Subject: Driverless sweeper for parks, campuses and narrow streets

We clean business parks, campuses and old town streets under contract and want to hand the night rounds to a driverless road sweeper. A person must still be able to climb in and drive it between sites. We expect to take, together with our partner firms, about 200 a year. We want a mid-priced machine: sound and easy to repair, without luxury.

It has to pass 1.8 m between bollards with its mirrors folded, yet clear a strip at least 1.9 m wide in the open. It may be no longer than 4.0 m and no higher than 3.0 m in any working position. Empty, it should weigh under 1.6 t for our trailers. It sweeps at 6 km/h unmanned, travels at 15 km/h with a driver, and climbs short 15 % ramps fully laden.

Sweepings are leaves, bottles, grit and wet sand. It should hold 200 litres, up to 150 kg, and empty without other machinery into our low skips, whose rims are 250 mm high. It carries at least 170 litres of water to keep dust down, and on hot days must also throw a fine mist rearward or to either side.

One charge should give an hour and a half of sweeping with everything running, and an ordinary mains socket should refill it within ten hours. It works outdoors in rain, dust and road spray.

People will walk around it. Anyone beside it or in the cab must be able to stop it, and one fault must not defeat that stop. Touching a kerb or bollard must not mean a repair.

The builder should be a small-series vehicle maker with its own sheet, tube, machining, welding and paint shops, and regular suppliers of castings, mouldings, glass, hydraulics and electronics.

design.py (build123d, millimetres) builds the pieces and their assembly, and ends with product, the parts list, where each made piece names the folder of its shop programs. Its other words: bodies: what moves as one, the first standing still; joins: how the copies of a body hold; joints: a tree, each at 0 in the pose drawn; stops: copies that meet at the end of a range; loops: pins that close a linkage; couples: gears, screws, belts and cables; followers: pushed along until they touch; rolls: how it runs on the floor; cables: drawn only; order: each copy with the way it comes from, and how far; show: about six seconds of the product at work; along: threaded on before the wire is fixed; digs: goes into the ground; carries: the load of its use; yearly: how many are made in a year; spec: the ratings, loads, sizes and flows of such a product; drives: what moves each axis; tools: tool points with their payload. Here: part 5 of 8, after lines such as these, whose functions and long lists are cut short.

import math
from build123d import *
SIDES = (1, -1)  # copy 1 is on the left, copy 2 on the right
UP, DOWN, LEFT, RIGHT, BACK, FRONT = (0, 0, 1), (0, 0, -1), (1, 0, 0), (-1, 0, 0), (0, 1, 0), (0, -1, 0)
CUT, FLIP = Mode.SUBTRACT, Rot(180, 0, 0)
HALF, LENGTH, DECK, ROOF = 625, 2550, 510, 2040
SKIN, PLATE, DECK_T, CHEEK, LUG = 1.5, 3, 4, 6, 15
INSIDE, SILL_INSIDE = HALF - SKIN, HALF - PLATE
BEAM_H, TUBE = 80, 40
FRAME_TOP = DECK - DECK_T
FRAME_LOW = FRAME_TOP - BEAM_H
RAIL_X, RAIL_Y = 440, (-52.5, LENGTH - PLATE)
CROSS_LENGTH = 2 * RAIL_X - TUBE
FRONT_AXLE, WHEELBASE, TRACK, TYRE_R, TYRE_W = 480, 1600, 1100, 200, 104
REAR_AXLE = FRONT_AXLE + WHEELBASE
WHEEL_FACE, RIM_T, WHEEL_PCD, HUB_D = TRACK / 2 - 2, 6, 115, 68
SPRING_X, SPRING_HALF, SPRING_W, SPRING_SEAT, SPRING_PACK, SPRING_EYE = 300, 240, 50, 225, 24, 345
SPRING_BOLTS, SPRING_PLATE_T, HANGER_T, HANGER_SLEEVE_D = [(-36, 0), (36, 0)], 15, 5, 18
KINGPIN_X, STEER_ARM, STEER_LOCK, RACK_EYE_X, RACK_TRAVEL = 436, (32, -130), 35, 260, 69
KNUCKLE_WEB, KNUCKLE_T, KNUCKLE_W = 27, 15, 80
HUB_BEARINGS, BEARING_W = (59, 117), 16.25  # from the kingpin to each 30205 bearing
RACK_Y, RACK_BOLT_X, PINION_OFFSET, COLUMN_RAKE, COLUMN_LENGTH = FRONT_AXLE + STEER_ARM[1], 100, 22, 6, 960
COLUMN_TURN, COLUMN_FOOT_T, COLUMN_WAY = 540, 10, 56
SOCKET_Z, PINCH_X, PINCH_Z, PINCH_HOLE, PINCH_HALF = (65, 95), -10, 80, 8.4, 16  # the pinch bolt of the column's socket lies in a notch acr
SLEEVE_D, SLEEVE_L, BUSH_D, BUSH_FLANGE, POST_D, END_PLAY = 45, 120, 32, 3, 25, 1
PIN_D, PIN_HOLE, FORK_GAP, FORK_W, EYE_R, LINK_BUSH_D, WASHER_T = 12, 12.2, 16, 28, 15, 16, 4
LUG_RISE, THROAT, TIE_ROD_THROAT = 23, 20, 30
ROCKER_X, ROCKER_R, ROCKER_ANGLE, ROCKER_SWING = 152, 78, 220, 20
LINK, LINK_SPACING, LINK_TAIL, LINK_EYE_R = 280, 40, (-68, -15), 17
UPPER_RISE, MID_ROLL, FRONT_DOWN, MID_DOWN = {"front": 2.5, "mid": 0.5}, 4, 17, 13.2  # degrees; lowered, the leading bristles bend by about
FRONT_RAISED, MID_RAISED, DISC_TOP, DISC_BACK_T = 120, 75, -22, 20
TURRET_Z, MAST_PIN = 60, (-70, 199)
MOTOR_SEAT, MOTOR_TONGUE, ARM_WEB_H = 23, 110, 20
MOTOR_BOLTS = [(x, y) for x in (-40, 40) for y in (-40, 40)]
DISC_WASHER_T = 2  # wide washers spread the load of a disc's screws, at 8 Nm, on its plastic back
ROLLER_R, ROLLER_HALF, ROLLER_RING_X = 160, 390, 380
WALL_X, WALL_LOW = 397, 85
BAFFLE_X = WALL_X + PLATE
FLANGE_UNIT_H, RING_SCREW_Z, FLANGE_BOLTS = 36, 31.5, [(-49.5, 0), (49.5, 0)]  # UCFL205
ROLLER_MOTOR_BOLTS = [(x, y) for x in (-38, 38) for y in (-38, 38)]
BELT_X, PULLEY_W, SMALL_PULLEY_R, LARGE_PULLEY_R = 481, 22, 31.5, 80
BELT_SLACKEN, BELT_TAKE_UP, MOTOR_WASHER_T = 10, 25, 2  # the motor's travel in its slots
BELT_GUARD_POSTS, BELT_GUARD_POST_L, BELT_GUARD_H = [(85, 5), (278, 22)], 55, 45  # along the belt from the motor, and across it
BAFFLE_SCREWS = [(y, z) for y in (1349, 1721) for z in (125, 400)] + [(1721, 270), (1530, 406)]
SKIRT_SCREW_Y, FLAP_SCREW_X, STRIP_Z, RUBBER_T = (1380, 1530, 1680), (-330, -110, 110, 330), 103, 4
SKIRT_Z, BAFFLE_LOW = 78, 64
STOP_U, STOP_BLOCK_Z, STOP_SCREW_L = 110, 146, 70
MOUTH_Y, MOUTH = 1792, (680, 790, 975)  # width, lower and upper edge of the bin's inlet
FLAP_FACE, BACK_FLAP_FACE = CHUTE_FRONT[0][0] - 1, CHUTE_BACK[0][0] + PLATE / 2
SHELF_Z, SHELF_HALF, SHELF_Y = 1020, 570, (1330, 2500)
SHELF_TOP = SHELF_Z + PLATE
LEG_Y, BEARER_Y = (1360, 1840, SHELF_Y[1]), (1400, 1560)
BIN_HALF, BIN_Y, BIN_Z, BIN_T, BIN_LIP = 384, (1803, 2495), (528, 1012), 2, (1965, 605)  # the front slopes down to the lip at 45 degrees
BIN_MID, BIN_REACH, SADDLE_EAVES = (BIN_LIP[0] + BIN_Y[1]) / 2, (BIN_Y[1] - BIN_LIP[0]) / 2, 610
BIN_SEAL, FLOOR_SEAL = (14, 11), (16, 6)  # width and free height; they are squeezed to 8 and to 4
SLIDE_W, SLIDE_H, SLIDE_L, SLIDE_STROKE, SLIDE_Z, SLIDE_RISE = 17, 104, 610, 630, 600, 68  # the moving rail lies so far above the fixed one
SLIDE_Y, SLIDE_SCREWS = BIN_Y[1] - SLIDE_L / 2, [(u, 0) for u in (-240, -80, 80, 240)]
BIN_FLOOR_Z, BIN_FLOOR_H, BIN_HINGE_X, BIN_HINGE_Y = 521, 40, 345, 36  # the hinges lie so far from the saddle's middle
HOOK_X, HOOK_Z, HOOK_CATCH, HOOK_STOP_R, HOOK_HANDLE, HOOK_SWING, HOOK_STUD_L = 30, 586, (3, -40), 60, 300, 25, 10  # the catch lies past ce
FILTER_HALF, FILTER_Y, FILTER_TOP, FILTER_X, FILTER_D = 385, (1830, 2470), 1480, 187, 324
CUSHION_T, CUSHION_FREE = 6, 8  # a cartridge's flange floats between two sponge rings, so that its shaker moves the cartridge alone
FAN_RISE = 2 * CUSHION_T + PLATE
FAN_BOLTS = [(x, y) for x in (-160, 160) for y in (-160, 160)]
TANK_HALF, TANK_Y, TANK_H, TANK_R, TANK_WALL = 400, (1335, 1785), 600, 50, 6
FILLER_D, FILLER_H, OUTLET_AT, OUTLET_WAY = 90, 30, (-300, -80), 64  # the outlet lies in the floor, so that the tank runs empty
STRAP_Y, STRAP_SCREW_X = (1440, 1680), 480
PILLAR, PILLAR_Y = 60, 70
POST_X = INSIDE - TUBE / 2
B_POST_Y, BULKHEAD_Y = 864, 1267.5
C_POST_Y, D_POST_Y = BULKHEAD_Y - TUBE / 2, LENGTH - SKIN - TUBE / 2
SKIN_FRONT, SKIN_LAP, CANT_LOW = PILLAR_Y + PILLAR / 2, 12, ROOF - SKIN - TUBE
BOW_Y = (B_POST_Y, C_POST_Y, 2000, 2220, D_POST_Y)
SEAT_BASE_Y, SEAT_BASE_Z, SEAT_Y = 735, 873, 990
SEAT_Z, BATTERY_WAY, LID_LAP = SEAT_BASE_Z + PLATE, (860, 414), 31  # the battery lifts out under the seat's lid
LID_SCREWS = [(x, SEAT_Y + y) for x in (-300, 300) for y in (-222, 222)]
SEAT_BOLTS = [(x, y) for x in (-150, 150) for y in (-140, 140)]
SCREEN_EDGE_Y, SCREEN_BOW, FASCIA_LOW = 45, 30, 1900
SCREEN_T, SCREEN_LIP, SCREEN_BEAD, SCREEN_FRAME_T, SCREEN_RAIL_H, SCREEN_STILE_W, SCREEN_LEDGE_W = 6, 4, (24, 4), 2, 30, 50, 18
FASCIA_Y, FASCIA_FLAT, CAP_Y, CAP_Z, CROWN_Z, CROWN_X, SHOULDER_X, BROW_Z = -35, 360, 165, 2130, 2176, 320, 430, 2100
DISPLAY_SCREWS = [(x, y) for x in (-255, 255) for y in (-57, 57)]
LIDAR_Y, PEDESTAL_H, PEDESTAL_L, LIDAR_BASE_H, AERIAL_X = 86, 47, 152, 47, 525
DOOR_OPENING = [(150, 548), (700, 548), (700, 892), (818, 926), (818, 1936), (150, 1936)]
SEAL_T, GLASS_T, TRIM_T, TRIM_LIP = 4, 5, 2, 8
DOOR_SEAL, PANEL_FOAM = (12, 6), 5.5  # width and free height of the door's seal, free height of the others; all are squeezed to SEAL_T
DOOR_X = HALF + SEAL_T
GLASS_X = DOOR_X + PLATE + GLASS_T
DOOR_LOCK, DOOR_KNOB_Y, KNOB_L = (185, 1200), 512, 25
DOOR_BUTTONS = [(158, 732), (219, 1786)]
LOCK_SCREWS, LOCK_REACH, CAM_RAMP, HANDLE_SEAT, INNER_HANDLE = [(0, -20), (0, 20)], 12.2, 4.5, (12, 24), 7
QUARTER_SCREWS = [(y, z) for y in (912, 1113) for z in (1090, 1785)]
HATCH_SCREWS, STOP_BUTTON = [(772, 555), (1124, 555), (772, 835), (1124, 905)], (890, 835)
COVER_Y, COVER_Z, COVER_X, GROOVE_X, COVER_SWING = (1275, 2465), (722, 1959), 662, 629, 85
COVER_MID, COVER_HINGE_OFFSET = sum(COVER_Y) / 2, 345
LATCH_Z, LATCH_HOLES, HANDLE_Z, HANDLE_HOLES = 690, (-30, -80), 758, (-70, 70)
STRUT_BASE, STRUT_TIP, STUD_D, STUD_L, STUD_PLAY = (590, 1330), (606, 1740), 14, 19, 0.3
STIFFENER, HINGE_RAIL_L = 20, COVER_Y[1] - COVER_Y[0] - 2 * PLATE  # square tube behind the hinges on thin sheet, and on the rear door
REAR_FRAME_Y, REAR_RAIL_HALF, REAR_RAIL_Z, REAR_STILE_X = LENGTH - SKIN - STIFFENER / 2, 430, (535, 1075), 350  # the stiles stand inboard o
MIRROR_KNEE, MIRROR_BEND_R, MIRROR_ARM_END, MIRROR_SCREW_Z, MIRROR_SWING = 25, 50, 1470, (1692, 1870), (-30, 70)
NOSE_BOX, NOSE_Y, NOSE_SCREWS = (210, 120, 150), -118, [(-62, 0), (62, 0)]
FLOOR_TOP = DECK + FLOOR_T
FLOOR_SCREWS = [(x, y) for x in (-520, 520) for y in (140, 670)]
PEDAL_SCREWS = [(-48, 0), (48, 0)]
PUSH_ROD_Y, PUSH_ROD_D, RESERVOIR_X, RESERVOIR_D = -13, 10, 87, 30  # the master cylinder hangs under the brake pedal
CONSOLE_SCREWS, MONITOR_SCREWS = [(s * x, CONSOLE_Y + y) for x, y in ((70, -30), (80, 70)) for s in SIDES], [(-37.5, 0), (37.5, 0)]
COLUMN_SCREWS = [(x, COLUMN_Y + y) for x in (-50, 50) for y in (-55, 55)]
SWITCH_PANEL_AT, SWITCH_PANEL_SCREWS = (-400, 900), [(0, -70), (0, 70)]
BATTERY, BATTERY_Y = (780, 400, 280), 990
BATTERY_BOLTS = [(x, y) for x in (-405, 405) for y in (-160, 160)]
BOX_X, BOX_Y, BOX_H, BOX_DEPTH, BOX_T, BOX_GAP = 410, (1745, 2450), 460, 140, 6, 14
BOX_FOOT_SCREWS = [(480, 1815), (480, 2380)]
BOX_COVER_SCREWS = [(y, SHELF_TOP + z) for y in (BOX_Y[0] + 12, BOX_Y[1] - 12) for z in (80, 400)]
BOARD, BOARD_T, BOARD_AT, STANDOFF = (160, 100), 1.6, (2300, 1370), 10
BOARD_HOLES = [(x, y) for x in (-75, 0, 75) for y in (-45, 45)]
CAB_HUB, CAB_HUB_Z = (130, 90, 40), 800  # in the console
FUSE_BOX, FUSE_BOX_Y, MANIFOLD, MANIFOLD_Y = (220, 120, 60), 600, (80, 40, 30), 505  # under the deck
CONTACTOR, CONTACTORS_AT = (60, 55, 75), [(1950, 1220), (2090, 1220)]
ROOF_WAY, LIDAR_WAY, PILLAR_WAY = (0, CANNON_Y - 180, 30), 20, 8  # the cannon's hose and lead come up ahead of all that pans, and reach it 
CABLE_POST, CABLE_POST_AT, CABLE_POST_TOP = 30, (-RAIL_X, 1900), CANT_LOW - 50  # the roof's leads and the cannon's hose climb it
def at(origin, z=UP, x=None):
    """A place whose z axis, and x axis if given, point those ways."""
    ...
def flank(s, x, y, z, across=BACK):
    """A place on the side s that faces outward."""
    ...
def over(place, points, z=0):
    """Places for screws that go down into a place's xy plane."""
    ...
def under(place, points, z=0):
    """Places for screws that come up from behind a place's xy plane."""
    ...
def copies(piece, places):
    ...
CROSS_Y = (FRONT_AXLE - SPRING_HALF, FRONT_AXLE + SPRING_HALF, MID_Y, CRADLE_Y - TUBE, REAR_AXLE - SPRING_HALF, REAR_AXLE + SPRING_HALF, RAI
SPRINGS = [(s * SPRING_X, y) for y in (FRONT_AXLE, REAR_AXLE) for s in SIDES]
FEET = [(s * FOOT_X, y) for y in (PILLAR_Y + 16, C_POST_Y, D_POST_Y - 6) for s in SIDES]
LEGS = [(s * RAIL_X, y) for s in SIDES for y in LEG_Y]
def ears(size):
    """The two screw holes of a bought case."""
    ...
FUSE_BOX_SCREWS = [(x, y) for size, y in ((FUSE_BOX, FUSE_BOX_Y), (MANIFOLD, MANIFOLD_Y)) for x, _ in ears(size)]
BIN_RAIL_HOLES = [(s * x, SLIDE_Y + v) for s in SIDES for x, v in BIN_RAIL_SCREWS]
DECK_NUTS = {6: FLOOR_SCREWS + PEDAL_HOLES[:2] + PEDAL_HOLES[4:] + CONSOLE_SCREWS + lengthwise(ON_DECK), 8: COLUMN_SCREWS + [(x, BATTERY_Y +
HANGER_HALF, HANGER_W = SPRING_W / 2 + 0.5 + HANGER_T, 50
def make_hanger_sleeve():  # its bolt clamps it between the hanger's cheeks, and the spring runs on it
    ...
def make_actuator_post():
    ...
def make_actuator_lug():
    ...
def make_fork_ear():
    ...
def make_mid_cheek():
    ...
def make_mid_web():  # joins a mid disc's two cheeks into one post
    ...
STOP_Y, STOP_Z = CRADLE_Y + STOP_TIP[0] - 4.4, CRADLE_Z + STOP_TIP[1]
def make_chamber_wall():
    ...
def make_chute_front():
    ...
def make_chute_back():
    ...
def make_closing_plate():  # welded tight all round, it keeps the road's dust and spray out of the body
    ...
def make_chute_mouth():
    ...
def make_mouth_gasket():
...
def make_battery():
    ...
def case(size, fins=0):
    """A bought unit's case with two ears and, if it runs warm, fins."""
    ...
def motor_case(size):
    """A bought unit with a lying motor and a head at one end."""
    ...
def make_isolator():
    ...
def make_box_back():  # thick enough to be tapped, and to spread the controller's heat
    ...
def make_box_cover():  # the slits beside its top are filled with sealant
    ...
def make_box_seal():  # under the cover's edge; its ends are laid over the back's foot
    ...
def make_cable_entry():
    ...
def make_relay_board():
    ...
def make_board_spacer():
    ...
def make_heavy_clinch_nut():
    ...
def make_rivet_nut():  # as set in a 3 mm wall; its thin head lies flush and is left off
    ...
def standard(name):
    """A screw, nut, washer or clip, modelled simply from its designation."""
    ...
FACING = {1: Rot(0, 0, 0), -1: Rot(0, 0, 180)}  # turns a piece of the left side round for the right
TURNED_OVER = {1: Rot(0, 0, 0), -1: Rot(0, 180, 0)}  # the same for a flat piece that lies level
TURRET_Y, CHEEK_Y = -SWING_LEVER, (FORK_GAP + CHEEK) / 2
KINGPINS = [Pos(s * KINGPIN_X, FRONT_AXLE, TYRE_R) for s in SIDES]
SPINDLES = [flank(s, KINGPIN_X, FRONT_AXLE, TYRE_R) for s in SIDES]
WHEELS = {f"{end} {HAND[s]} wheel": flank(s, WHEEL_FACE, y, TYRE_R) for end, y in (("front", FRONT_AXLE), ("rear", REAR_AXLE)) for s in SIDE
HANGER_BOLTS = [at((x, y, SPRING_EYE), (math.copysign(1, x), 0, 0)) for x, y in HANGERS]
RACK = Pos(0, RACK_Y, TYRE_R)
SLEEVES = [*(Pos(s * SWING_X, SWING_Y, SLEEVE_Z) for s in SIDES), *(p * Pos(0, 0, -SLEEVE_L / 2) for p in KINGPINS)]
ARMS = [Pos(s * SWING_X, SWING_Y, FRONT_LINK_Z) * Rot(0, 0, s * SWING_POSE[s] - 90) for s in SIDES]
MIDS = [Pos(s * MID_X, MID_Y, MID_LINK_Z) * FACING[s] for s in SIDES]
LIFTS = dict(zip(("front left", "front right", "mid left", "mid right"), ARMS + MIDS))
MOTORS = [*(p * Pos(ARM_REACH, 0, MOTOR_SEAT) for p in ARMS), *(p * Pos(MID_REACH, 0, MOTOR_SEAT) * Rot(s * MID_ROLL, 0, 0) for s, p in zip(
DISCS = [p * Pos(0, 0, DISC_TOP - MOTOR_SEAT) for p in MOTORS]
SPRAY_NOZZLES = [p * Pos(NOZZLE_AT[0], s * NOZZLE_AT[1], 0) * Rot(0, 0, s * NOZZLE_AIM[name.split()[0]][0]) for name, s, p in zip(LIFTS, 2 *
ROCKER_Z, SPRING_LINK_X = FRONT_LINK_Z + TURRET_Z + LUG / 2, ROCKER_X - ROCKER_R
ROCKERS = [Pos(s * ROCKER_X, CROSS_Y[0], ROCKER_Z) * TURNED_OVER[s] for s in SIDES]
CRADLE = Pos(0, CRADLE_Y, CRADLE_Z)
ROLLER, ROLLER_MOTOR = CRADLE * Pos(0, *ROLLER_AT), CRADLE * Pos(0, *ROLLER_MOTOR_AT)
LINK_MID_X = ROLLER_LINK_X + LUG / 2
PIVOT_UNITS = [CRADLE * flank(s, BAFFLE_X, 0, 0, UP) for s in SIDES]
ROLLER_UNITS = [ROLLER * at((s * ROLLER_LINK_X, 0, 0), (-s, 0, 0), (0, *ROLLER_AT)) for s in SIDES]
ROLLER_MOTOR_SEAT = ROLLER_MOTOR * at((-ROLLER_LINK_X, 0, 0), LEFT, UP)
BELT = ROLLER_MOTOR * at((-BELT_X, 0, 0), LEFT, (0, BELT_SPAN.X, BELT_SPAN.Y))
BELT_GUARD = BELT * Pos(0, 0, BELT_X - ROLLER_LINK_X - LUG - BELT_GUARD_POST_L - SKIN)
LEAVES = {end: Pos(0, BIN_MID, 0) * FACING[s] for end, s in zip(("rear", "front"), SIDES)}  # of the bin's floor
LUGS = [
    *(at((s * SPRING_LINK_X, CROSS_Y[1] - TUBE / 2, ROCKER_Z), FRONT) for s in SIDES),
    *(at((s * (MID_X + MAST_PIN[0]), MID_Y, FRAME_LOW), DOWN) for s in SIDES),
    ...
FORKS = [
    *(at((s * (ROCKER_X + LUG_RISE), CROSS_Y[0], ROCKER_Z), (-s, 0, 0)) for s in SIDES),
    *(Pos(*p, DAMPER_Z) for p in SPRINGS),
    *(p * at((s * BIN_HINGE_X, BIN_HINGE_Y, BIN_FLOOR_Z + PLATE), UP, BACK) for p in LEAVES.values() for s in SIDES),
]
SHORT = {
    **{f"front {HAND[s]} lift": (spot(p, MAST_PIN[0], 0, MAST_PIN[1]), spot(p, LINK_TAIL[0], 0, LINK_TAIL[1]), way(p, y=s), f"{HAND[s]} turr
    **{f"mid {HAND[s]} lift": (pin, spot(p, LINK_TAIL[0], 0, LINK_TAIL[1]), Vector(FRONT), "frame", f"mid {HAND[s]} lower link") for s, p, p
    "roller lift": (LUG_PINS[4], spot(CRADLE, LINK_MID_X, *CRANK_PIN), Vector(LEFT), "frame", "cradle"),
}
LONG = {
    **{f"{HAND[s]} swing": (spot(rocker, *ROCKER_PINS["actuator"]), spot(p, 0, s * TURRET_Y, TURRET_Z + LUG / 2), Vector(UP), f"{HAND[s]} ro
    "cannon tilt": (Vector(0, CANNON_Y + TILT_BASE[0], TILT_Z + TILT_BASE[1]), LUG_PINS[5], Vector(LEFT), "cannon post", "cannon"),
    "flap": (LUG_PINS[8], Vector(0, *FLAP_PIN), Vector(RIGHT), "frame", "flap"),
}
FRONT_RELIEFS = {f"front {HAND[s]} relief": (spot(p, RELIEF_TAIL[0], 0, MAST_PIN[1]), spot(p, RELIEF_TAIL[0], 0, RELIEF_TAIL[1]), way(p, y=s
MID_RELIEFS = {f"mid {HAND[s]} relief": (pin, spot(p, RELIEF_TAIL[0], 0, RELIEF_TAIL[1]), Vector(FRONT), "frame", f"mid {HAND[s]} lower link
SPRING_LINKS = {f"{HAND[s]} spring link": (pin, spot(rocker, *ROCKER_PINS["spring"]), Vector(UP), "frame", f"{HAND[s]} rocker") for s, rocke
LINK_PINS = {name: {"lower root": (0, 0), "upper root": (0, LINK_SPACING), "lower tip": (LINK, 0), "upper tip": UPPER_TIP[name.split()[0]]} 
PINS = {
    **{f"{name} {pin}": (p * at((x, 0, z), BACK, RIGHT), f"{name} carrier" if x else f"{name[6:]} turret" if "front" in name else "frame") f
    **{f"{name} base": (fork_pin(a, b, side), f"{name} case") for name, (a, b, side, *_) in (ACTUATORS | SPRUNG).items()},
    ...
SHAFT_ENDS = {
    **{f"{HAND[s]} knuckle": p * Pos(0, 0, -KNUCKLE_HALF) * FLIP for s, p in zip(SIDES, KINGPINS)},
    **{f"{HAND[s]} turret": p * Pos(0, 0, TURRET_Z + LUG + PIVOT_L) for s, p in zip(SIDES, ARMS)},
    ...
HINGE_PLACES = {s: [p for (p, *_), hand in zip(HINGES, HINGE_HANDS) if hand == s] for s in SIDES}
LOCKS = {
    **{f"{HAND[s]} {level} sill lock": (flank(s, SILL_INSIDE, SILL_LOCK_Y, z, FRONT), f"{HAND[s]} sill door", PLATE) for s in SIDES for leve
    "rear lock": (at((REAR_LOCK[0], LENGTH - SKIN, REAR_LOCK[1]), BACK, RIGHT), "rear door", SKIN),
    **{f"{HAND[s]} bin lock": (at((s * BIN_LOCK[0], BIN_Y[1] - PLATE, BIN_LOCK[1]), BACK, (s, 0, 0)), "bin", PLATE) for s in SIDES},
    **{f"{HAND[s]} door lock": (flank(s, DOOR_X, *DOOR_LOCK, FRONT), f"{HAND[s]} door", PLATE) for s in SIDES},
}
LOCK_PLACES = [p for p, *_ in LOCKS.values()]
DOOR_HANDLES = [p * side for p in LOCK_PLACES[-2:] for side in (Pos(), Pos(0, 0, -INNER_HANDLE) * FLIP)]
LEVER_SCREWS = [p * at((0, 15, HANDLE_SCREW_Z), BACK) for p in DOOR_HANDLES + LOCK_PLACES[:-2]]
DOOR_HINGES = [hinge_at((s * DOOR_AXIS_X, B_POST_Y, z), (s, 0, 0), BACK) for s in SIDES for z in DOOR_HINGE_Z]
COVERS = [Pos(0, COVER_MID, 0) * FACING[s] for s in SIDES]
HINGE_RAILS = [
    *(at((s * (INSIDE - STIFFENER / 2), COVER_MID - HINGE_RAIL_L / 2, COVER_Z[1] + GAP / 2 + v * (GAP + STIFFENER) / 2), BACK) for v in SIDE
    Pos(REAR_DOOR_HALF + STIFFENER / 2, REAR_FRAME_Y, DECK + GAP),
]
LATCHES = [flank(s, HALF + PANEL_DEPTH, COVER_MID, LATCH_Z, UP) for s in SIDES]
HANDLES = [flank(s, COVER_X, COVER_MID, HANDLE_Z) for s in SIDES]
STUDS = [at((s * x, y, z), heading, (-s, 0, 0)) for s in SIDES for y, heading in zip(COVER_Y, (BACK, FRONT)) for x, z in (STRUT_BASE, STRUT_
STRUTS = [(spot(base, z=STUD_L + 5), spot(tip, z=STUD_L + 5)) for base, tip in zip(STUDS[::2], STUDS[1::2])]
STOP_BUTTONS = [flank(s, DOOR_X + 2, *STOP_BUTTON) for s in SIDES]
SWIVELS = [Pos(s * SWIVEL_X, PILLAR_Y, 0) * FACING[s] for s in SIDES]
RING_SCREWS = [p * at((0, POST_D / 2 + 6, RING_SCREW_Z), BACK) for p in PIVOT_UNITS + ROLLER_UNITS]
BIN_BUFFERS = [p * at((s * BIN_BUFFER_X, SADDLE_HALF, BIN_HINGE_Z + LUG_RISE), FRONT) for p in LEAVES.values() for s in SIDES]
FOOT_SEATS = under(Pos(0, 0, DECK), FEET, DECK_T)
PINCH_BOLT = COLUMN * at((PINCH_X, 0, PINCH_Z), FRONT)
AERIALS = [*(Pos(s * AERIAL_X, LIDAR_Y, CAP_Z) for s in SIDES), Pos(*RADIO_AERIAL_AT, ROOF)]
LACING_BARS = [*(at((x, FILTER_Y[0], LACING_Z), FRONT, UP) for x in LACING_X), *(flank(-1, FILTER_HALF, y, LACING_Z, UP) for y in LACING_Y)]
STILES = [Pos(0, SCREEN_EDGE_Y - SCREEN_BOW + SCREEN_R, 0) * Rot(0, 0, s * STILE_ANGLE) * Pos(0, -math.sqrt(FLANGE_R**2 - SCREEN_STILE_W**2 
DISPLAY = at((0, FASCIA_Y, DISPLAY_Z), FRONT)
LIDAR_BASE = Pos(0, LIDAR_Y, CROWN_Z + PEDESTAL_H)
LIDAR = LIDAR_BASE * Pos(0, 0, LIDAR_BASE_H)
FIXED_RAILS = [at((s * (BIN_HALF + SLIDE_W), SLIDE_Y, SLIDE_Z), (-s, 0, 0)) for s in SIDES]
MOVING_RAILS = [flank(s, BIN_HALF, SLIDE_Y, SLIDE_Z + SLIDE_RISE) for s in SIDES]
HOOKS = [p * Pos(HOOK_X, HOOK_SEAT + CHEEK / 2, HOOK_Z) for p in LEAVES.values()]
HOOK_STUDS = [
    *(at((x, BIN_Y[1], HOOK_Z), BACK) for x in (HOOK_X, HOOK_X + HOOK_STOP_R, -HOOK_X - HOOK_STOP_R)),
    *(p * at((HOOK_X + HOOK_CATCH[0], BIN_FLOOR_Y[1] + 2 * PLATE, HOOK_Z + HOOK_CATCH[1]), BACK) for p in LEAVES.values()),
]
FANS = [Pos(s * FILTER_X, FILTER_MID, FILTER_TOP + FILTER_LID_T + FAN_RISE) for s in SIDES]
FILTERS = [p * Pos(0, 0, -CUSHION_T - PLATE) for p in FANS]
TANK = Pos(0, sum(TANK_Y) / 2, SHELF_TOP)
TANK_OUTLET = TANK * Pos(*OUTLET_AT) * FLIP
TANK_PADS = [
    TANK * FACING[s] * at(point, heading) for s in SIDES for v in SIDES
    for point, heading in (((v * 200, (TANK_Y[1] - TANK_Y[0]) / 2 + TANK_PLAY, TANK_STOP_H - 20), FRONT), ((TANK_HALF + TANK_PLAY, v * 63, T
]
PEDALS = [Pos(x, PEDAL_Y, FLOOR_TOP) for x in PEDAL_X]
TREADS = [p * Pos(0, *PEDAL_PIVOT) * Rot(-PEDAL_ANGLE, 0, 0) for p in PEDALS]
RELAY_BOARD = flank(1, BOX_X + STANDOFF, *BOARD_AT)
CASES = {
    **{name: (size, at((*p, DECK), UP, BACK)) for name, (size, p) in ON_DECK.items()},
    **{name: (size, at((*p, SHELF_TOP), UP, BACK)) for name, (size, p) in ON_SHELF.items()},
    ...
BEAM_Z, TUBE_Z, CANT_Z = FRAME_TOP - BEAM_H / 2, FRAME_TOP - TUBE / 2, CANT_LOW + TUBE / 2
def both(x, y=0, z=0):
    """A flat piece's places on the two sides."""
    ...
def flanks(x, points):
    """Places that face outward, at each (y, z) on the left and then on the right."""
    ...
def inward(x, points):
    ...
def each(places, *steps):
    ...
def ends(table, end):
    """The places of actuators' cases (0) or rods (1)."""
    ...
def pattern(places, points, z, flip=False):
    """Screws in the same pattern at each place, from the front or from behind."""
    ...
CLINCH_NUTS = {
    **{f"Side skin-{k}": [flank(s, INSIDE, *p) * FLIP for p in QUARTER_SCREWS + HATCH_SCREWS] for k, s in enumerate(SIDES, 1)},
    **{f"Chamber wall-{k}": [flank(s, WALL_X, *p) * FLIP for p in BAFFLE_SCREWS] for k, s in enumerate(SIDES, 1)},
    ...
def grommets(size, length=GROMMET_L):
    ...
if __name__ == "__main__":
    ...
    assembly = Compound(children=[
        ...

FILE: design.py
        *copies(make_actuator_post(), [at((s * x, y, FRAME_LOW), DOWN) for x, y in zip((ROCKER_X + LUG_RISE + TUBE / 2, SPRING_LINK_X), CROSS_Y) for s in SIDES]),  # Actuator post
        *copies(make_actuator_lug(), LUGS),  # Actuator lug
        *copies(make_fork_ear(), each(FORKS, Pos(0, CHEEK_Y, 0), Pos(0, -CHEEK_Y, 0))),  # Fork ear
        *copies(make_mid_cheek(), each(MIDS, Pos(0, CHEEK_Y, 0), Pos(0, -CHEEK_Y, 0))),  # Mid cheek
        *copies(make_mid_web(), MIDS),  # Mid web
        *copies(make_chamber_wall(), both(WALL_X + PLATE / 2)),  # Chamber wall
        *copies(make_chute_front(), [Pos()]),  # Chute front
        *copies(make_chute_back(), [Pos()]),  # Chute back
        *copies(make_closing_plate(), [Pos(0, 0, DECK)]),  # Closing plate
        *copies(make_chute_mouth(), [Pos(0, MOUTH_Y + PLATE, 0)]),  # Chute mouth
        *copies(make_mouth_gasket(), [Pos(0, MOUTH_Y + PLATE + BIN_SEAL[1] / 2, 0)]),  # Mouth gasket
        *copies(make_leg(), over(Pos(), LEGS, DECK)),  # Leg
        *copies(make_shelf_beam(), [at((s * RAIL_X, SHELF_Y[0], SHELF_Z - TUBE / 2), BACK) for s in SIDES]),  # Shelf beam
        *copies(make_bearer(), [at((-CROSS_LENGTH / 2, y, SHELF_Z - TUBE / 2), LEFT) for y in BEARER_Y]),  # Bearer
        *copies(make_shelf(), [Pos(0, 0, SHELF_Z)]),  # Shelf
        *copies(make_rim_gasket(), [Pos(0, 0, SHELF_Z - BIN_SEAL[1] / 2)]),  # Rim gasket
        *copies(make_filter_wall(), [Pos(0, sum(FILTER_Y) / 2, SHELF_TOP) * FACING[s] for s in SIDES]),  # Filter wall
        *copies(make_filter_lid(), [Pos(0, 0, FILTER_TOP)]),  # Filter lid
        *copies(make_lacing_bar(), LACING_BARS),  # Lacing bar
        *copies(make_cable_post(), [Pos(*CABLE_POST_AT, SHELF_TOP)]),  # Cable post
        *copies(make_nose_box(), [Pos(0, NOSE_Y, DECK)]),  # Nose box
        *copies(make_hinge_pin(), HINGE_PLACES[1]),  # Hinge pin
        *copies(make_hinge_socket(), HINGE_PLACES[1]),  # Hinge socket
        *copies(mirror(make_hinge_pin(), Plane.XY), HINGE_PLACES[-1]),  # Other-hand hinge pin
        *copies(mirror(make_hinge_socket(), Plane.XY), HINGE_PLACES[-1]),  # Other-hand hinge socket
        *copies(make_lock_body(), LOCK_PLACES),  # Lock body
        *copies(make_lock_cam(), LOCK_PLACES[:-2]),  # Lock cam
        *copies(make_door_cam(), LOCK_PLACES[-2:]),  # Door cam
        *copies(make_wing_handle(), LOCK_PLACES[:-2]),  # Wing handle
        *copies(standard("Clinch nut"), [p for places in CLINCH_NUTS.values() for p in places]),  # Clinch nut
        *copies(make_heavy_clinch_nut(), under(Pos(0, 0, DECK), DECK_NUTS[8], DECK_T)),  # Heavy clinch nut
        *copies(make_rivet_nut(), flanks(INSIDE, [(PILLAR_Y, z) for z in MIRROR_SCREW_Z])),  # Rivet nut
        *copies(standard("Lock screw"), [q for p, _, t in LOCKS.values() for q in over(p, LOCK_SCREWS, t)]),  # Lock screw
        *copies(make_pivot_bush(), each(SLEEVES, FLIP, Pos(0, 0, SLEEVE_L))),  # Pivot bush
        *copies(make_pin(), [p for p, _ in PINS.values()]),  # Pin
        *copies(standard("Pin clip"), [p * Pos(0, 0, CLIP_Z - CLIP_T) for p, _ in PINS.values()]),  # Pin clip
        *copies(make_end_washer(), [*SHAFT_ENDS.values(), *FOOT_SEATS]),  # End washer
        *copies(standard("End screw"), each(SHAFT_ENDS.values(), Pos(0, 0, WASHER_T))),  # End screw
        *copies(make_short_actuator(), ends(SHORT, 0)),  # Short actuator
        *copies(make_short_rod(), ends(SHORT, 1)),  # Short rod
        *copies(make_long_actuator(), ends(LONG, 0)),  # Long actuator
        *copies(make_long_rod(), ends(LONG, 1)),  # Long rod
        *copies(make_relief_tube(), ends(FRONT_RELIEFS, 0)),  # Front relief tube
        *copies(make_relief_rod(), ends(FRONT_RELIEFS, 1)),  # Front relief rod
        *copies(make_relief_tube(), ends(MID_RELIEFS, 0)),  # Mid relief tube
        *copies(make_relief_rod(), ends(MID_RELIEFS, 1)),  # Mid relief rod
        *copies(make_spring_link(), ends(SPRING_LINKS, 0)),  # Spring link
        *copies(make_spring_link_rod(), ends(SPRING_LINKS, 1)),  # Spring link rod
        # axles and steering
        *copies(make_axle_beam(), [Pos(0, FRONT_AXLE, TYRE_R)]),  # Axle beam
        *copies(make_knuckle(), [p * FACING[s] for s, p in zip(SIDES, KINGPINS)]),  # Knuckle
        *copies(make_knuckle_lug(), [p * FACING[s] * Pos(0, 0, level * (KNUCKLE_HALF - KNUCKLE_T / 2)) for s, p in zip(SIDES, KINGPINS) for level in SIDES]),  # Knuckle lug
        *copies(make_steering_arm(), [p * TURNED_OVER[s] for s, p in zip(SIDES, KINGPINS)]),  # Steering arm
        *copies(make_spindle(), SPINDLES),  # Spindle
        *copies(make_kingpin(), each(KINGPINS, Pos(0, 0, KNUCKLE_HALF))),  # Kingpin
        *copies(make_front_hub(), SPINDLES),  # Front hub
        *copies(make_bearing_cone(), each(SPINDLES, Pos(0, 0, HUB_BEARINGS[0]), Pos(0, 0, SPINDLE_NUT) * FLIP)),  # Bearing cone
        *copies(make_bearing_cup(), each(SPINDLES, Pos(0, 0, HUB_BEARINGS[0]), Pos(0, 0, SPINDLE_NUT) * FLIP)),  # Bearing cup
        *copies(make_hub_seal(), each(SPINDLES, Pos(0, 0, HUB_BEARINGS[0] - 8.5))),  # Hub seal
        *copies(standard("Spindle washer"), each(SPINDLES, Pos(0, 0, SPINDLE_NUT))),  # Spindle washer
        *copies(standard("Spindle nut"), each(SPINDLES, Pos(0, 0, SPINDLE_NUT + 3))),  # Spindle nut
        *copies(standard("Spindle locknut"), each(SPINDLES, Pos(0, 0, SPINDLE_NUT + 13))),  # Spindle locknut
        *copies(make_hub_cap(), each(SPINDLES, Pos(0, 0, SPINDLE_NUT + 7))),  # Hub cap
        *copies(make_rim(), WHEELS.values()),  # Rim
        *copies(make_tyre(), each(WHEELS.values(), Pos(0, 0, TRACK / 2 - WHEEL_FACE))),  # Tyre
        *copies(standard("Wheel bolt"), pattern(WHEELS.values(), WHEEL_BOLTS, RIM_T)),  # Wheel bolt
        *copies(make_drive_axle(), [Pos(0, REAR_AXLE, TYRE_R)]),  # Drive axle
        *copies(make_half_shaft(), list(WHEELS.values())[2:]),  # Half shaft
        *copies(make_leaf_spring(), [Pos(*p, SPRING_SEAT) for p in SPRINGS]),  # Leaf spring
        *copies(make_spring_plate(), [Pos(*p, SPRING_SEAT + SPRING_PACK) for p in SPRINGS]),  # Spring plate
        *copies(standard("Spring bolt"), pattern([Pos(*p, 0) for p in SPRINGS], SPRING_BOLTS, DAMPER_Z)),  # Spring bolt
        *copies(make_damper(), [Pos(*p, DAMPER_Z + LUG_RISE) for p in SPRINGS]),  # Damper
        *copies(make_hanger_sleeve(), HANGER_BOLTS),  # Hanger sleeve
        *copies(standard("Hanger bolt"), each(HANGER_BOLTS, Pos(0, 0, HANGER_HALF))),  # Hanger bolt
        *copies(standard("Hanger nut"), each(HANGER_BOLTS, Pos(0, 0, -HANGER_HALF) * FLIP)),  # Hanger nut
        *copies(make_rack_housing(), [RACK]),  # Rack housing
        *copies(make_rack(), [RACK]),  # Rack
        *copies(make_pinion(), [COLUMN]),  # Pinion
        *copies(standard("Rack bolt"), [at((s * RACK_BOLT_X, FRONT_AXLE - BEAM_W / 2 - 10, TYRE_R), FRONT) for s in SIDES]),  # Rack bolt
        *copies(make_tie_rod(), [flank(s, RACK_EYE_X, RACK_Y, TYRE_R, UP) for s in SIDES]),  # Tie rod
        *copies(make_column(), [COLUMN]),  # Column
        *copies(make_column_shaft(), [COLUMN]),  # Column shaft
        *copies(standard("Pinion screw"), over(PINCH_BOLT, [(0, 0)], PINCH_HALF)),  # Pinion screw
        *copies(standard("Pinion nut"), under(PINCH_BOLT, [(0, 0)], PINCH_HALF)),  # Pinion nut
        *copies(standard("Column screw"), over(Pos(), COLUMN_SCREWS, FLOOR_TOP + COLUMN_FOOT_T)),  # Column screw
        *copies(make_steering_wheel(), [COLUMN * Pos(0, 0, COLUMN_LENGTH - 25)]),  # Steering wheel
        # disc brushes
        *copies(make_rocker(), ROCKERS),  # Rocker
        *copies(make_turret(), [p * Pos(0, 0, TURRET_Z + LUG / 2) * Rot(90 - 90 * s, 0, 0) for s, p in zip(SIDES, ARMS)]),  # Turret
        *copies(make_arm_post(), each(ARMS, Pos(0, 0, TURRET_Z))),  # Arm post
        *copies(make_turret_cheek(), each(ARMS, Pos(0, CHEEK_Y, 0), Pos(0, -CHEEK_Y, 0))),  # Turret cheek
        *copies(make_mast(), ARMS),  # Mast
        *copies(make_lower_link(), LIFTS.values()),  # Lower link
        *copies(make_upper_link(), [p * Pos(0, 0, LINK_SPACING) * Rot(0, -UPPER_RISE[name.split()[0]], 0) for name, p in LIFTS.items()]),  # Upper link
        *copies(make_link_bush(), [p * at((x, 0, z), BACK) for name, p in LIFTS.items() for x, z in LINK_PINS[name].values()]),  # Link bush
        *copies(make_front_carrier(), each(ARMS, Pos(0, CHEEK_Y, 0), Pos(0, -CHEEK_Y, 0))),  # Front carrier
        *copies(make_arm_web(), each(ARMS, Pos(0, 0, MOTOR_SEAT + ARM_WEB_H / 2))),  # Arm web
        *copies(make_mid_carrier(), [Pos(0, -CHEEK_Y, 0) * p for p in MIDS]),  # Mid carrier
        *copies(make_mid_rear_carrier(), [Pos(0, CHEEK_Y, 0) * p for p in MIDS]),  # Mid rear carrier
        *copies(make_motor_plate(), [p * Pos(0, 0, -CHEEK / 2) * Rot(90 - 90 * s, 0, 0) for s, p in zip(2 * SIDES, MOTORS)]),  # Motor plate
        *copies(make_guard(), [MOTORS[0] * Pos(0, 0, -CHEEK)]),  # Guard
        *copies(make_disc_motor(), MOTORS),  # Disc motor
        *copies(make_motor_shaft(), MOTORS),  # Disc shaft
        *copies(standard("Motor screw"), under(MOTORS[0], MOTOR_BOLTS, CHEEK + PLATE) + pattern(MOTORS[1:], MOTOR_BOLTS, CHEEK, flip=True)),  # Motor screw
        *copies(make_disc_hub(), DISCS),  # Disc hub
        *copies(make_front_disc(), DISCS[:2]),  # Front disc
        *copies(make_mid_disc(), DISCS[2:]),  # Mid disc
        *copies(make_disc_washer(), pattern(DISCS, DISC_BOLTS, DISC_BACK_T, flip=True)),  # Disc washer
        *copies(standard("Disc screw"), pattern(DISCS, DISC_BOLTS, DISC_BACK_T + DISC_WASHER_T, flip=True)),  # Disc screw
        *copies(make_spray_nozzle("front"), SPRAY_NOZZLES[:2]),  # Spray nozzle
        *copies(make_spray_nozzle("mid"), SPRAY_NOZZLES[2:]),  # Mid spray nozzle
        # roller
        *copies(make_baffle(), both(BAFFLE_X + PLATE / 2)),  # Baffle
        *copies(standard("Baffle screw"), flanks(BAFFLE_X + PLATE, BAFFLE_SCREWS)),  # Baffle screw
        *copies(make_stop_block(), [Pos(s * LINK_MID_X, STOP_Y, STOP_BLOCK_Z) * FACING[s] for s in SIDES]),  # Stop block
        *copies(standard("Stop screw"), each(both(LINK_MID_X, STOP_Y, STOP_Z - STOP_SCREW_L), FLIP)),  # Stop screw
        *copies(standard("Stop nut"), both(LINK_MID_X, STOP_Y, STOP_BLOCK_Z + LUG)),  # Stop nut
        *copies(make_skirt(), both(BAFFLE_X + PLATE + RUBBER_T / 2)),  # Skirt
        *copies(make_skirt_strip(), both(BAFFLE_X + PLATE + RUBBER_T + PLATE / 2)),  # Skirt strip
        *copies(standard("Skirt screw"), flanks(BAFFLE_X + 2 * PLATE + RUBBER_T, [(y, SKIRT_Z) for y in SKIRT_SCREW_Y])),  # Skirt screw
        *copies(make_flap_bar(), [Pos(0, FLAP_FACE + PLATE, 0)]),  # Flap bar
        *copies(make_flap_lever(), [Pos()]),  # Flap lever
        *copies(make_flap(), [Pos(0, FLAP_FACE, 0), Pos(0, BACK_FLAP_FACE + RUBBER_T, 0)]),  # Flap
        *copies(make_flap_strip(), [Pos(0, FLAP_FACE - RUBBER_T, 0), Pos(0, BACK_FLAP_FACE + RUBBER_T + PLATE, 0)]),  # Flap strip
        *copies(standard("Flap screw"), [at((x, y + v * (RUBBER_T + PLATE), STRIP_Z), (0, v, 0)) for y, v in ((FLAP_FACE, -1), (BACK_FLAP_FACE, 1)) for x in FLAP_SCREW_X]),  # Flap screw
        *copies(make_cross_shaft(), [CRADLE]),  # Cross shaft
        *copies(make_roller_shaft(), [ROLLER]),  # Roller shaft
        *copies(make_key(KEY_L), [CRADLE * Pos(x, 0, KEY_SEAT) for x in CROSS_KEY_X]),  # Key
        *copies(make_key(ROLLER_KEY_L), [ROLLER * Pos(x, 0, KEY_SEAT) for x in ROLLER_KEY_X]),  # Roller key
        *copies(make_flange_housing(), PIVOT_UNITS + ROLLER_UNITS),  # Flange housing
        *copies(make_flange_ring(), PIVOT_UNITS + ROLLER_UNITS),  # Flange ring
        *copies(standard("Ring screw"), RING_SCREWS),  # Ring screw

        *copies(standard("Pivot bolt"), pattern(PIVOT_UNITS, FLANGE_BOLTS, PLATE, flip=True)),  # Pivot bolt
        *copies(standard("Pivot nut"), pattern(PIVOT_UNITS, FLANGE_BOLTS, 13)),  # Pivot nut
        *copies(standard("Bearing bolt"), pattern(ROLLER_UNITS, FLANGE_BOLTS, 13)),  # Bearing bolt
        *copies(standard("Link washer"), each(PIVOT_UNITS, Pos(0, 0, FLANGE_UNIT_H))),  # Link washer
        *copies(make_crank_link(), [CRADLE * Pos(LINK_MID_X, 0, 0)]),  # Crank link
        *copies(make_motor_link(), [CRADLE * Pos(-LINK_MID_X, 0, 0)]),  # Motor link
        *copies(make_roller(), [ROLLER * at((0, 0, 0), LEFT, UP)]),  # Roller
        *copies(make_roller_spacer(), [ROLLER * flank(s, ROLLER_RING_X, 0, 0) for s in SIDES]),  # Roller spacer
        *copies(make_roller_motor(), [ROLLER_MOTOR_SEAT]),  # Roller motor
        *copies(make_roller_motor_shaft(), [ROLLER_MOTOR_SEAT]),  # Roller motor shaft
        *copies(standard("Motor washer"), under(ROLLER_MOTOR_SEAT, ROLLER_MOTOR_BOLTS, LUG)),  # Motor washer
        *copies(standard("Roller motor screw"), under(ROLLER_MOTOR_SEAT, ROLLER_MOTOR_BOLTS, LUG + MOTOR_WASHER_T)),  # Roller motor screw
        *copies(make_motor_pulley(), [ROLLER_MOTOR * flank(-1, BELT_X, 0, 0, UP)]),  # Motor pulley
        *copies(make_roller_pulley(), [ROLLER * flank(-1, BELT_X, 0, 0, UP)]),  # Roller pulley
        *copies(make_belt(), [BELT]),  # Belt
        *copies(make_guard_spacer(), under(BELT_GUARD, BELT_GUARD_POSTS, -SKIN - BELT_GUARD_POST_L)),  # Guard spacer
        *copies(make_belt_guard(), [BELT_GUARD]),  # Belt guard
        *copies(standard("Guard screw"), under(BELT_GUARD, BELT_GUARD_POSTS)),  # Guard screw
        # bin, filters and water
        *copies(make_bin_trough(), [Pos()]),  # Bin trough
        *copies(make_bin_front(), [Pos()]),  # Bin front
        *copies(make_bin_back(), [Pos(0, BIN_Y[1], 0)]),  # Bin back
        *copies(make_bin_handle(), [Pos(0, BIN_Y[1], BIN_Z[1] - 100)]),  # Bin handle
        *copies(make_bin_saddle(), [Pos(0, BIN_MID, 0)]),  # Bin saddle
        *copies(make_bin_floor(), each(LEAVES.values(), Pos(0, 0, BIN_FLOOR_Z))),  # Bin floor
        *copies(make_floor_seal(), each(LEAVES.values(), Pos(0, 0, BIN_FLOOR_Z + PLATE))),  # Floor seal
        *copies(make_hook_stud(), HOOK_STUDS),  # Hook stud
        *copies(make_bin_hook(), HOOKS[:1]),  # Bin hook
        *copies(make_front_hook(), HOOKS[1:]),  # Front hook
        *copies(make_hook_lever(), [Pos(0, 2 * HOOK_SEAT + CHEEK, 0) * HOOKS[1]]),  # Hook lever
        *copies(make_hook_shaft(), [at((-HOOK_X, BIN_MID, HOOK_Z), UP, BACK)]),  # Hook shaft
        *copies(make_hook_tube(), [at((-HOOK_X, BIN_MID, HOOK_Z), BACK)]),  # Hook tube
        *copies(standard("Hook clip"), each(HOOK_STUDS[:3], Pos(0, 0, HOOK_STUD_L + CHEEK + STUD_PLAY))),  # Hook clip
        *copies(make_bin_rail(), [Pos(0, SLIDE_Y, 0) * FACING[s] for s in SIDES]),  # Bin rail
        *copies(standard("Bin rail screw"), under(Pos(0, 0, DECK), BIN_RAIL_HOLES, DECK_T)),  # Bin rail screw
        *copies(make_slide_rail(), FIXED_RAILS + MOVING_RAILS),  # Slide rail
        *copies(make_slide_runner(), [Pos(s * BIN_HALF, SLIDE_Y, SLIDE_Z) * FACING[s] for s in SIDES]),  # Slide runner
        *copies(standard("Slide screw"), pattern(FIXED_RAILS, SLIDE_SCREWS, CHEEK, flip=True)),  # Slide screw
        *copies(standard("Bin screw"), pattern(MOVING_RAILS, SLIDE_SCREWS, BIN_T, flip=True)),  # Bin screw
        *copies(make_bin_buffer(), BIN_BUFFERS),  # Bin buffer
        *copies(make_filter(), FILTERS),  # Filter
        *copies(make_filter_cushion(), each(FILTERS, Pos(0, 0, -CUSHION_FREE), Pos(0, 0, PLATE))),  # Filter cushion
        *copies(make_fan_spacer(), pattern(FANS, FAN_BOLTS, -FAN_RISE)),  # Fan spacer
        *copies(make_fan_case(), FANS),  # Dust fan
        *copies(make_fan_wheel(), FANS),  # Dust fan wheel
        *copies(standard("Fan screw"), pattern(FANS, FAN_BOLTS, 3)),  # Fan screw
        *copies(motor_case(SHAKER), [CASES[f"Shaker {k}"][1] for k in (1, 2)]),  # Shaker
        *copies(make_tank(), [TANK]),  # Tank
        *copies(make_tank_cap(), [TANK * Pos(0, 0, TANK_H + FILLER_H)]),  # Tank cap
        *copies(make_tank_outlet(), [TANK_OUTLET]),  # Tank outlet
        *copies(make_tank_stop(), [TANK * FACING[s] for s in SIDES]),  # Tank stop
        *copies(make_tank_side_stop(), [TANK * FACING[s] for s in SIDES]),  # Tank side stop
        *copies(make_tank_pad(), TANK_PADS),  # Tank pad
        *copies(make_tank_strap(), [Pos(0, y, SHELF_TOP) for y in STRAP_Y]),  # Tank strap
        *copies(standard("Strap bolt"), [Pos(s * STRAP_SCREW_X, y, SHELF_TOP + 2) for s in SIDES for y in STRAP_Y]),  # Strap bolt
        *copies(motor_case(CASES["Pump"][0]), [CASES["Pump"][1]]),  # Pump
        *copies(case(MANIFOLD), [at((0, MANIFOLD_Y, FRAME_TOP), DOWN)]),  # Manifold
        # electrics and controls
        *copies(make_battery(), [Pos(0, BATTERY_Y, DECK)]),  # Battery
        *copies(standard("Battery screw"), over(Pos(0, BATTERY_Y, DECK), BATTERY_BOLTS, 4)),  # Battery screw
        *copies(motor_case(CASES["Brake unit"][0]), [CASES["Brake unit"][1]]),  # Brake unit
        *copies(case(CASES["Charger"][0], 8), [CASES["Charger"][1]]),  # Charger
        *copies(case(CASES["Buffer battery"][0]), [CASES["Buffer battery"][1]]),  # Buffer battery
        *copies(case(CASES["Computer"][0], 8), [CASES["Computer"][1]]),  # Computer
        *copies(case(CASES["Safety controller"][0]), [CASES["Safety controller"][1]]),  # Safety controller
        *copies(case(CASES["Traction controller"][0], 10), [CASES["Traction controller"][1]]),  # Traction controller
        *copies(case(CASES["Converter"][0], 7), [CASES["Converter"][1]]),  # Converter
        *copies(case(CASES["Steering relay"][0]), [CASES["Steering relay"][1]]),  # Steering relay
        *copies(case(CASES["Main fuse"][0]), [CASES["Main fuse"][1]]),  # Main fuse
        *copies(case(CONTACTOR), [CASES[f"Contactor {k}"][1] for k in (1, 2)]),  # Contactor
        *copies(case(CASES["Fuse block"][0]), [CASES["Fuse block"][1]]),  # Fuse block
        *copies(make_isolator(), [CASES["Isolator"][1]]),  # Isolator
        *copies(case(CASES["Key contactor"][0]), [CASES["Key contactor"][1]]),  # Key contactor
        *copies(case(CASES["Precharge unit"][0], 4), [CASES["Precharge unit"][1]]),  # Precharge unit
        *copies(case(CAB_HUB, 8), [HUB_SEAT]),  # Cab hub
        *copies(case(FUSE_BOX), [at((0, FUSE_BOX_Y, FRAME_TOP), DOWN)]),  # Fuse box
        *copies(standard("Fuse box screw"), over(Pos(), FUSE_BOX_SCREWS, FLOOR_TOP)),  # Fuse box screw
        *copies(standard("Fuse box nut"), under(Pos(0, 0, FRAME_TOP), FUSE_BOX_SCREWS, 3)),  # Fuse box nut
        *copies(standard("Case screw"), [q for size, p in CASES.values() for q in over(p, ears(size), 3)]),  # Case screw
        *copies(make_box_back(), [Pos()]),  # Box back
        *copies(standard("Box screw"), over(Pos(), BOX_FOOT_SCREWS, SHELF_TOP + BOX_T)),  # Box screw
        *copies(make_board_spacer(), over(RELAY_BOARD, BOARD_HOLES, -STANDOFF)),  # Board spacer
        *copies(make_relay_board(), [RELAY_BOARD]),  # Relay board
        *copies(standard("Board screw"), over(RELAY_BOARD, BOARD_HOLES, BOARD_T)),  # Board screw
        *copies(make_box_cover(), [Pos()]),  # Box cover
        *copies(make_box_seal(), [Pos()]),  # Box seal
        *copies(make_cable_entry(), [Pos()]),  # Cable entry
        *copies(standard("Cover screw"), [flank(1, BOX_X + SKIN, *p) for p in BOX_COVER_SCREWS]),  # Cover screw
        *copies(make_floor(), [Pos(0, 0, DECK)]),  # Floor
        *copies(standard("Floor screw"), over(Pos(), FLOOR_SCREWS, FLOOR_TOP)),  # Floor screw
        *copies(make_console(), [Pos()]),  # Console
        *copies(make_console_foot(), [Pos(0, 0, FLOOR_TOP)]),  # Console foot
        *copies(standard("Console screw"), over(Pos(), CONSOLE_SCREWS, FLOOR_TOP + CHEEK)),  # Console screw
        *copies(make_monitor(), [MONITOR]),  # Monitor
        *copies(standard("Monitor screw"), under(MONITOR, MONITOR_SCREWS, PLATE)),  # Monitor screw
        *copies(make_pedal_base(), PEDALS[::2]),  # Pedal base
        *copies(make_pedal(), TREADS[::2]),  # Pedal
        *copies(make_pedal_base(), PEDALS[1:2]),  # Brake pedal base
        *copies(make_brake_pedal(), TREADS[1:2]),  # Brake pedal
        *copies(standard("Pedal screw"), pattern(PEDALS, PEDAL_SCREWS, 6)),  # Pedal screw
        *copies(make_master_cylinder(), PEDALS[1:2]),  # Master cylinder
        *copies(make_push_rod(), [PEDALS[1] * Pos(0, PUSH_ROD_Y, 0)]),  # Push rod
        *copies(make_seat_lid(), [Pos(0, 0, SEAT_BASE_Z)]),  # Seat lid
        *copies(standard("Lid screw"), over(Pos(), LID_SCREWS, SEAT_Z)),  # Lid screw
        *copies(make_seat(), [Pos(0, SEAT_Y, SEAT_Z)]),  # Seat
        *copies(standard("Seat screw"), under(Pos(0, SEAT_Y, SEAT_Z), SEAT_BOLTS, PLATE)),  # Seat screw
        *copies(make_switch_panel(), [Pos(*SWITCH_PANEL_AT, SEAT_Z)]),  # Switch panel
        *copies(standard("Panel screw"), under(Pos(*SWITCH_PANEL_AT, SEAT_Z), SWITCH_PANEL_SCREWS, PLATE)),  # Panel screw
        *grommets(8, PILLAR + 4),  # Grommet 8
        *grommets(12),  # Grommet 12
        *grommets(20),  # Grommet 20
        *grommets(30),  # Grommet 30
        *grommets(40),  # Grommet 40
        *grommets(50),  # Grommet 50
        *grommets(70),  # Grommet 70
        *copies(make_roof_grommet(), [Pos(*ROOF_WAY[:2], ROOF)]),  # Roof grommet
        # body
        *copies(make_pillar(), [Pos(s * PILLAR_X, PILLAR_Y, DECK) * FACING[s] for s in SIDES]),  # Pillar
        *copies(make_door_post(), [Pos(s * POST_X, B_POST_Y, SEAT_BASE_Z) * FACING[s] for s in SIDES]),  # Door post
        *copies(make_body_post(), both(POST_X, C_POST_Y, DECK) + both(POST_X, D_POST_Y, DECK)),  # Body post
        *copies(make_cant_rail(), [at((s * POST_X, SKIN_FRONT, CANT_Z), BACK) for s in SIDES]),  # Cant rail
        *copies(make_roof_bow(), [at((TUBE / 2 - POST_X, y, CANT_Z), LEFT) for y in BOW_Y]),  # Roof bow
        *copies(make_header(), [at((-SCREEN_HALF, PILLAR_Y, CANT_Z), LEFT)]),  # Header
        *copies(make_pillar_foot(), [Pos(*p, DECK) * FACING[s] for p, s in zip(FEET, SIDES)]),  # Pillar foot
        *copies(make_post_foot(), [Pos(*p, DECK) * FACING[s] for p, s in zip(FEET[2:], 2 * SIDES)]),  # Post foot
        *copies(standard("Foot screw"), each(FOOT_SEATS, Pos(0, 0, WASHER_T))),  # Foot screw
        *copies(make_side_skin(), both(HALF - SKIN / 2)),  # Side skin
        *copies(make_roof(), [Pos(0, 0, ROOF - SKIN)]),  # Roof
        *copies(make_bulkhead(), [Pos(0, BULKHEAD_Y + SKIN, 0)]),  # Bulkhead
        *copies(make_rear_skin(), [Pos(0, LENGTH, 0)]),  # Rear skin
        *copies(make_rear_door(), [Pos(0, LENGTH, 0)]),  # Rear door
        *copies(make_rear_door_rail(), [at((-REAR_RAIL_HALF, REAR_FRAME_Y, z), LEFT) for z in REAR_RAIL_Z]),  # Rear door rail
        *copies(make_rear_door_stile(), both(REAR_STILE_X, REAR_FRAME_Y, REAR_RAIL_Z[0] + STIFFENER / 2)),  # Rear door stile
        *copies(make_seat_base(), [Pos()]),  # Seat base
        *copies(make_pad(), inward(INSIDE, [(DOOR_OPENING[0][0] - 20, DOOR_LOCK[1])]) + each(STUDS[::2], Pos(0, 0, -CHEEK))),  # Pad
        *copies(make_strut_post(), [at((s * POST_X, COVER_Y[1] + CHEEK, STRUT_BASE[1]), BACK) for s in SIDES]),  # Strut post
        *copies(make_fascia(), [Pos()]),  # Fascia
        *copies(make_cap_front(), [Pos()]),  # Cap front
        *copies(make_crown_face(), [Pos(0, FASCIA_Y, BROW_Z) * Rot(90 - CROWN_LEAN, 0, 0)]),  # Crown face
        *copies(make_cap_top(), [Pos()]),  # Cap top
        *copies(make_cap_back(), [Pos(0, CAP_Y, 0)]),  # Cap back
        *copies(make_soffit(), [Pos(0, 0, FASCIA_LOW)]),  # Soffit
        *copies(make_pedestal(), [Pos(0, LIDAR_Y, CROWN_Z)]),  # Pedestal
        *copies(make_pedestal_end(), [Pos(0, LIDAR_Y + v * (PEDESTAL_L - SKIN) / 2, CROWN_Z) for v in SIDES]),  # Pedestal end
        *copies(make_lidar_base(), [LIDAR_BASE]),  # Lidar base
        *copies(standard("Lidar base screw"), over(LIDAR_BASE, LIDAR_BASE_BOLTS, LIDAR_BASE_H)),  # Lidar base screw
        *copies(make_lidar(), [LIDAR]),  # Lidar
        *copies(make_lidar_window(), [LIDAR]),  # Lidar window
        *copies(standard("Lidar screw"), under(LIDAR, LIDAR_BOLTS, 10)),  # Lidar screw
        *copies(make_aerial(), AERIALS[:2]),  # Aerial
        *copies(make_radio_aerial(), AERIALS[2:]),  # Radio aerial
        *copies(standard("Aerial nut"), pattern(AERIALS, [(0, 0)], SKIN, flip=True)),  # Aerial nut
        *copies(make_display(), [DISPLAY]),  # Display
        *copies(standard("Display screw"), over(DISPLAY, DISPLAY_SCREWS, 4)),  # Display screw
        *copies(make_windscreen_rail(), [Pos(0, 0, z) for z in (SCREEN_LOW, FASCIA_LOW - SCREEN_RAIL_H)]),  # Windscreen rail
        *copies(make_windscreen_stile(), STILES),  # Windscreen stile
        *copies(make_windscreen_ledge(), [Pos()]),  # Windscreen ledge
        *copies(make_windscreen_seal(), [Pos()]),  # Windscreen seal
        *copies(make_windscreen_bond(), [Pos()]),  # Windscreen bond
        *copies(make_windscreen(), [Pos()]),  # Windscreen
        *copies(make_door_seal(), both(HALF + DOOR_SEAL[1] / 2)),  # Door seal
        *copies(make_door_frame(), both(DOOR_X + PLATE / 2)),  # Door frame
        *copies(make_door_glass(), both(GLASS_X - GLASS_T / 2)),  # Door glass
        *copies(make_door_trim(), [Pos(GLASS_X, 0, 0)]),  # Left door trim
        *copies(mirror(make_door_trim(), Plane.YZ), [Pos(-GLASS_X, 0, 0)]),  # Right door trim
        *copies(make_door_button(), flanks(GLASS_X, DOOR_BUTTONS)),  # Door button
        *copies(make_door_leaf(), DOOR_HINGES),  # Door leaf
        *copies(make_door_strap(), DOOR_HINGES),  # Door strap
        *copies(standard("Leaf screw"), inward(INSIDE - 2, LEAF_SCREWS)),  # Leaf screw
        *copies(standard("Strap screw"), inward(DOOR_X, STRAP_SCREWS)),  # Strap screw
        *copies(make_door_handle(), DOOR_HANDLES),  # Door handle
        *copies(standard("Lever screw"), LEVER_SCREWS),  # Lever screw
        *copies(make_door_knob(), flanks(GLASS_X, [(DOOR_KNOB_Y, DOOR_LOCK[1])])),  # Door knob
        *copies(standard("Knob screw"), inward(DOOR_X, [(DOOR_KNOB_Y, DOOR_LOCK[1])])),  # Knob screw
        *copies(make_door_holder(), flanks(HALF, [(HOLDER_Y, DOOR_LOCK[1])])),  # Door holder
        *copies(standard("Holder screw"), inward(INSIDE, [(HOLDER_Y, DOOR_LOCK[1])])),  # Holder screw
        *copies(make_quarter_seal(), both(HALF + PANEL_FOAM / 2)),  # Quarter seal
        *copies(make_quarter_glass(), both(DOOR_X + GLASS_T / 2)),  # Quarter glass
        *copies(make_quarter_trim(), [Pos(DOOR_X + GLASS_T, 0, 0)]),  # Left quarter trim
        *copies(mirror(make_quarter_trim(), Plane.YZ), [Pos(-DOOR_X - GLASS_T, 0, 0)]),  # Right quarter trim
        *copies(make_glass_button(), flanks(DOOR_X + GLASS_T, QUARTER_SCREWS)),  # Glass button
        *copies(make_hatch_seal(), both(HALF + PANEL_FOAM / 2)),  # Hatch seal
        *copies(make_hatch(), both(DOOR_X + 1)),  # Hatch
        *copies(make_hatch_knob(), flanks(DOOR_X + 2, HATCH_SCREWS)),  # Hatch knob
        *copies(make_stop_collar(), STOP_BUTTONS),  # Stop collar
        *copies(make_stop_button(), STOP_BUTTONS),  # Stop button
        *copies(make_button_nut(), each(STOP_BUTTONS, Pos(0, 0, -2) * FLIP)),  # Button nut
        *copies(make_cover_top(), COVERS),  # Cover top
        *copies(make_cover_middle(), COVERS),  # Cover middle
        *copies(make_cover_bottom(), COVERS),  # Cover bottom
        *copies(make_cover_end(), [Pos(0, y, 0) * FACING[s] for s in SIDES for y in (COVER_Y[0] + PLATE / 2, COVER_Y[1] - PLATE / 2)]),  # Cover end
        *copies(make_hinge_rail(), HINGE_RAILS),  # Hinge rail
        *copies(make_lower_panel(), [Pos(s * HALF, COVER_MID, 0) * FACING[s] for s in SIDES]),  # Lower panel
        *copies(make_latch_body(), LATCHES),  # Latch body
        *copies(make_latch_lever(), LATCHES),  # Latch lever
        *copies(standard("Latch screw"), pattern(LATCHES, [(v, 0) for v in LATCH_HOLES], SKIN, flip=True)),  # Latch screw
        *copies(make_cover_handle(), HANDLES),  # Cover handle
        *copies(standard("Handle screw"), pattern(HANDLES, [(u, 0) for u in HANDLE_HOLES], SKIN, flip=True)),  # Handle screw
        *copies(make_strut_stud(), STUDS),  # Strut stud
        *copies(make_strut_tube(), [at(a, b - a, BACK) for a, b in STRUTS]),  # Strut tube
        *copies(make_strut_rod(), [at(b, b - a, BACK) for a, b in STRUTS]),  # Strut rod
        *copies(standard("Strut clip"), each(STUDS, Pos(0, 0, STUD_L + 10 + STUD_PLAY) * Rot(0, 0, 180))),  # Strut clip
        *copies(make_mirror_foot(), SWIVELS),  # Mirror foot
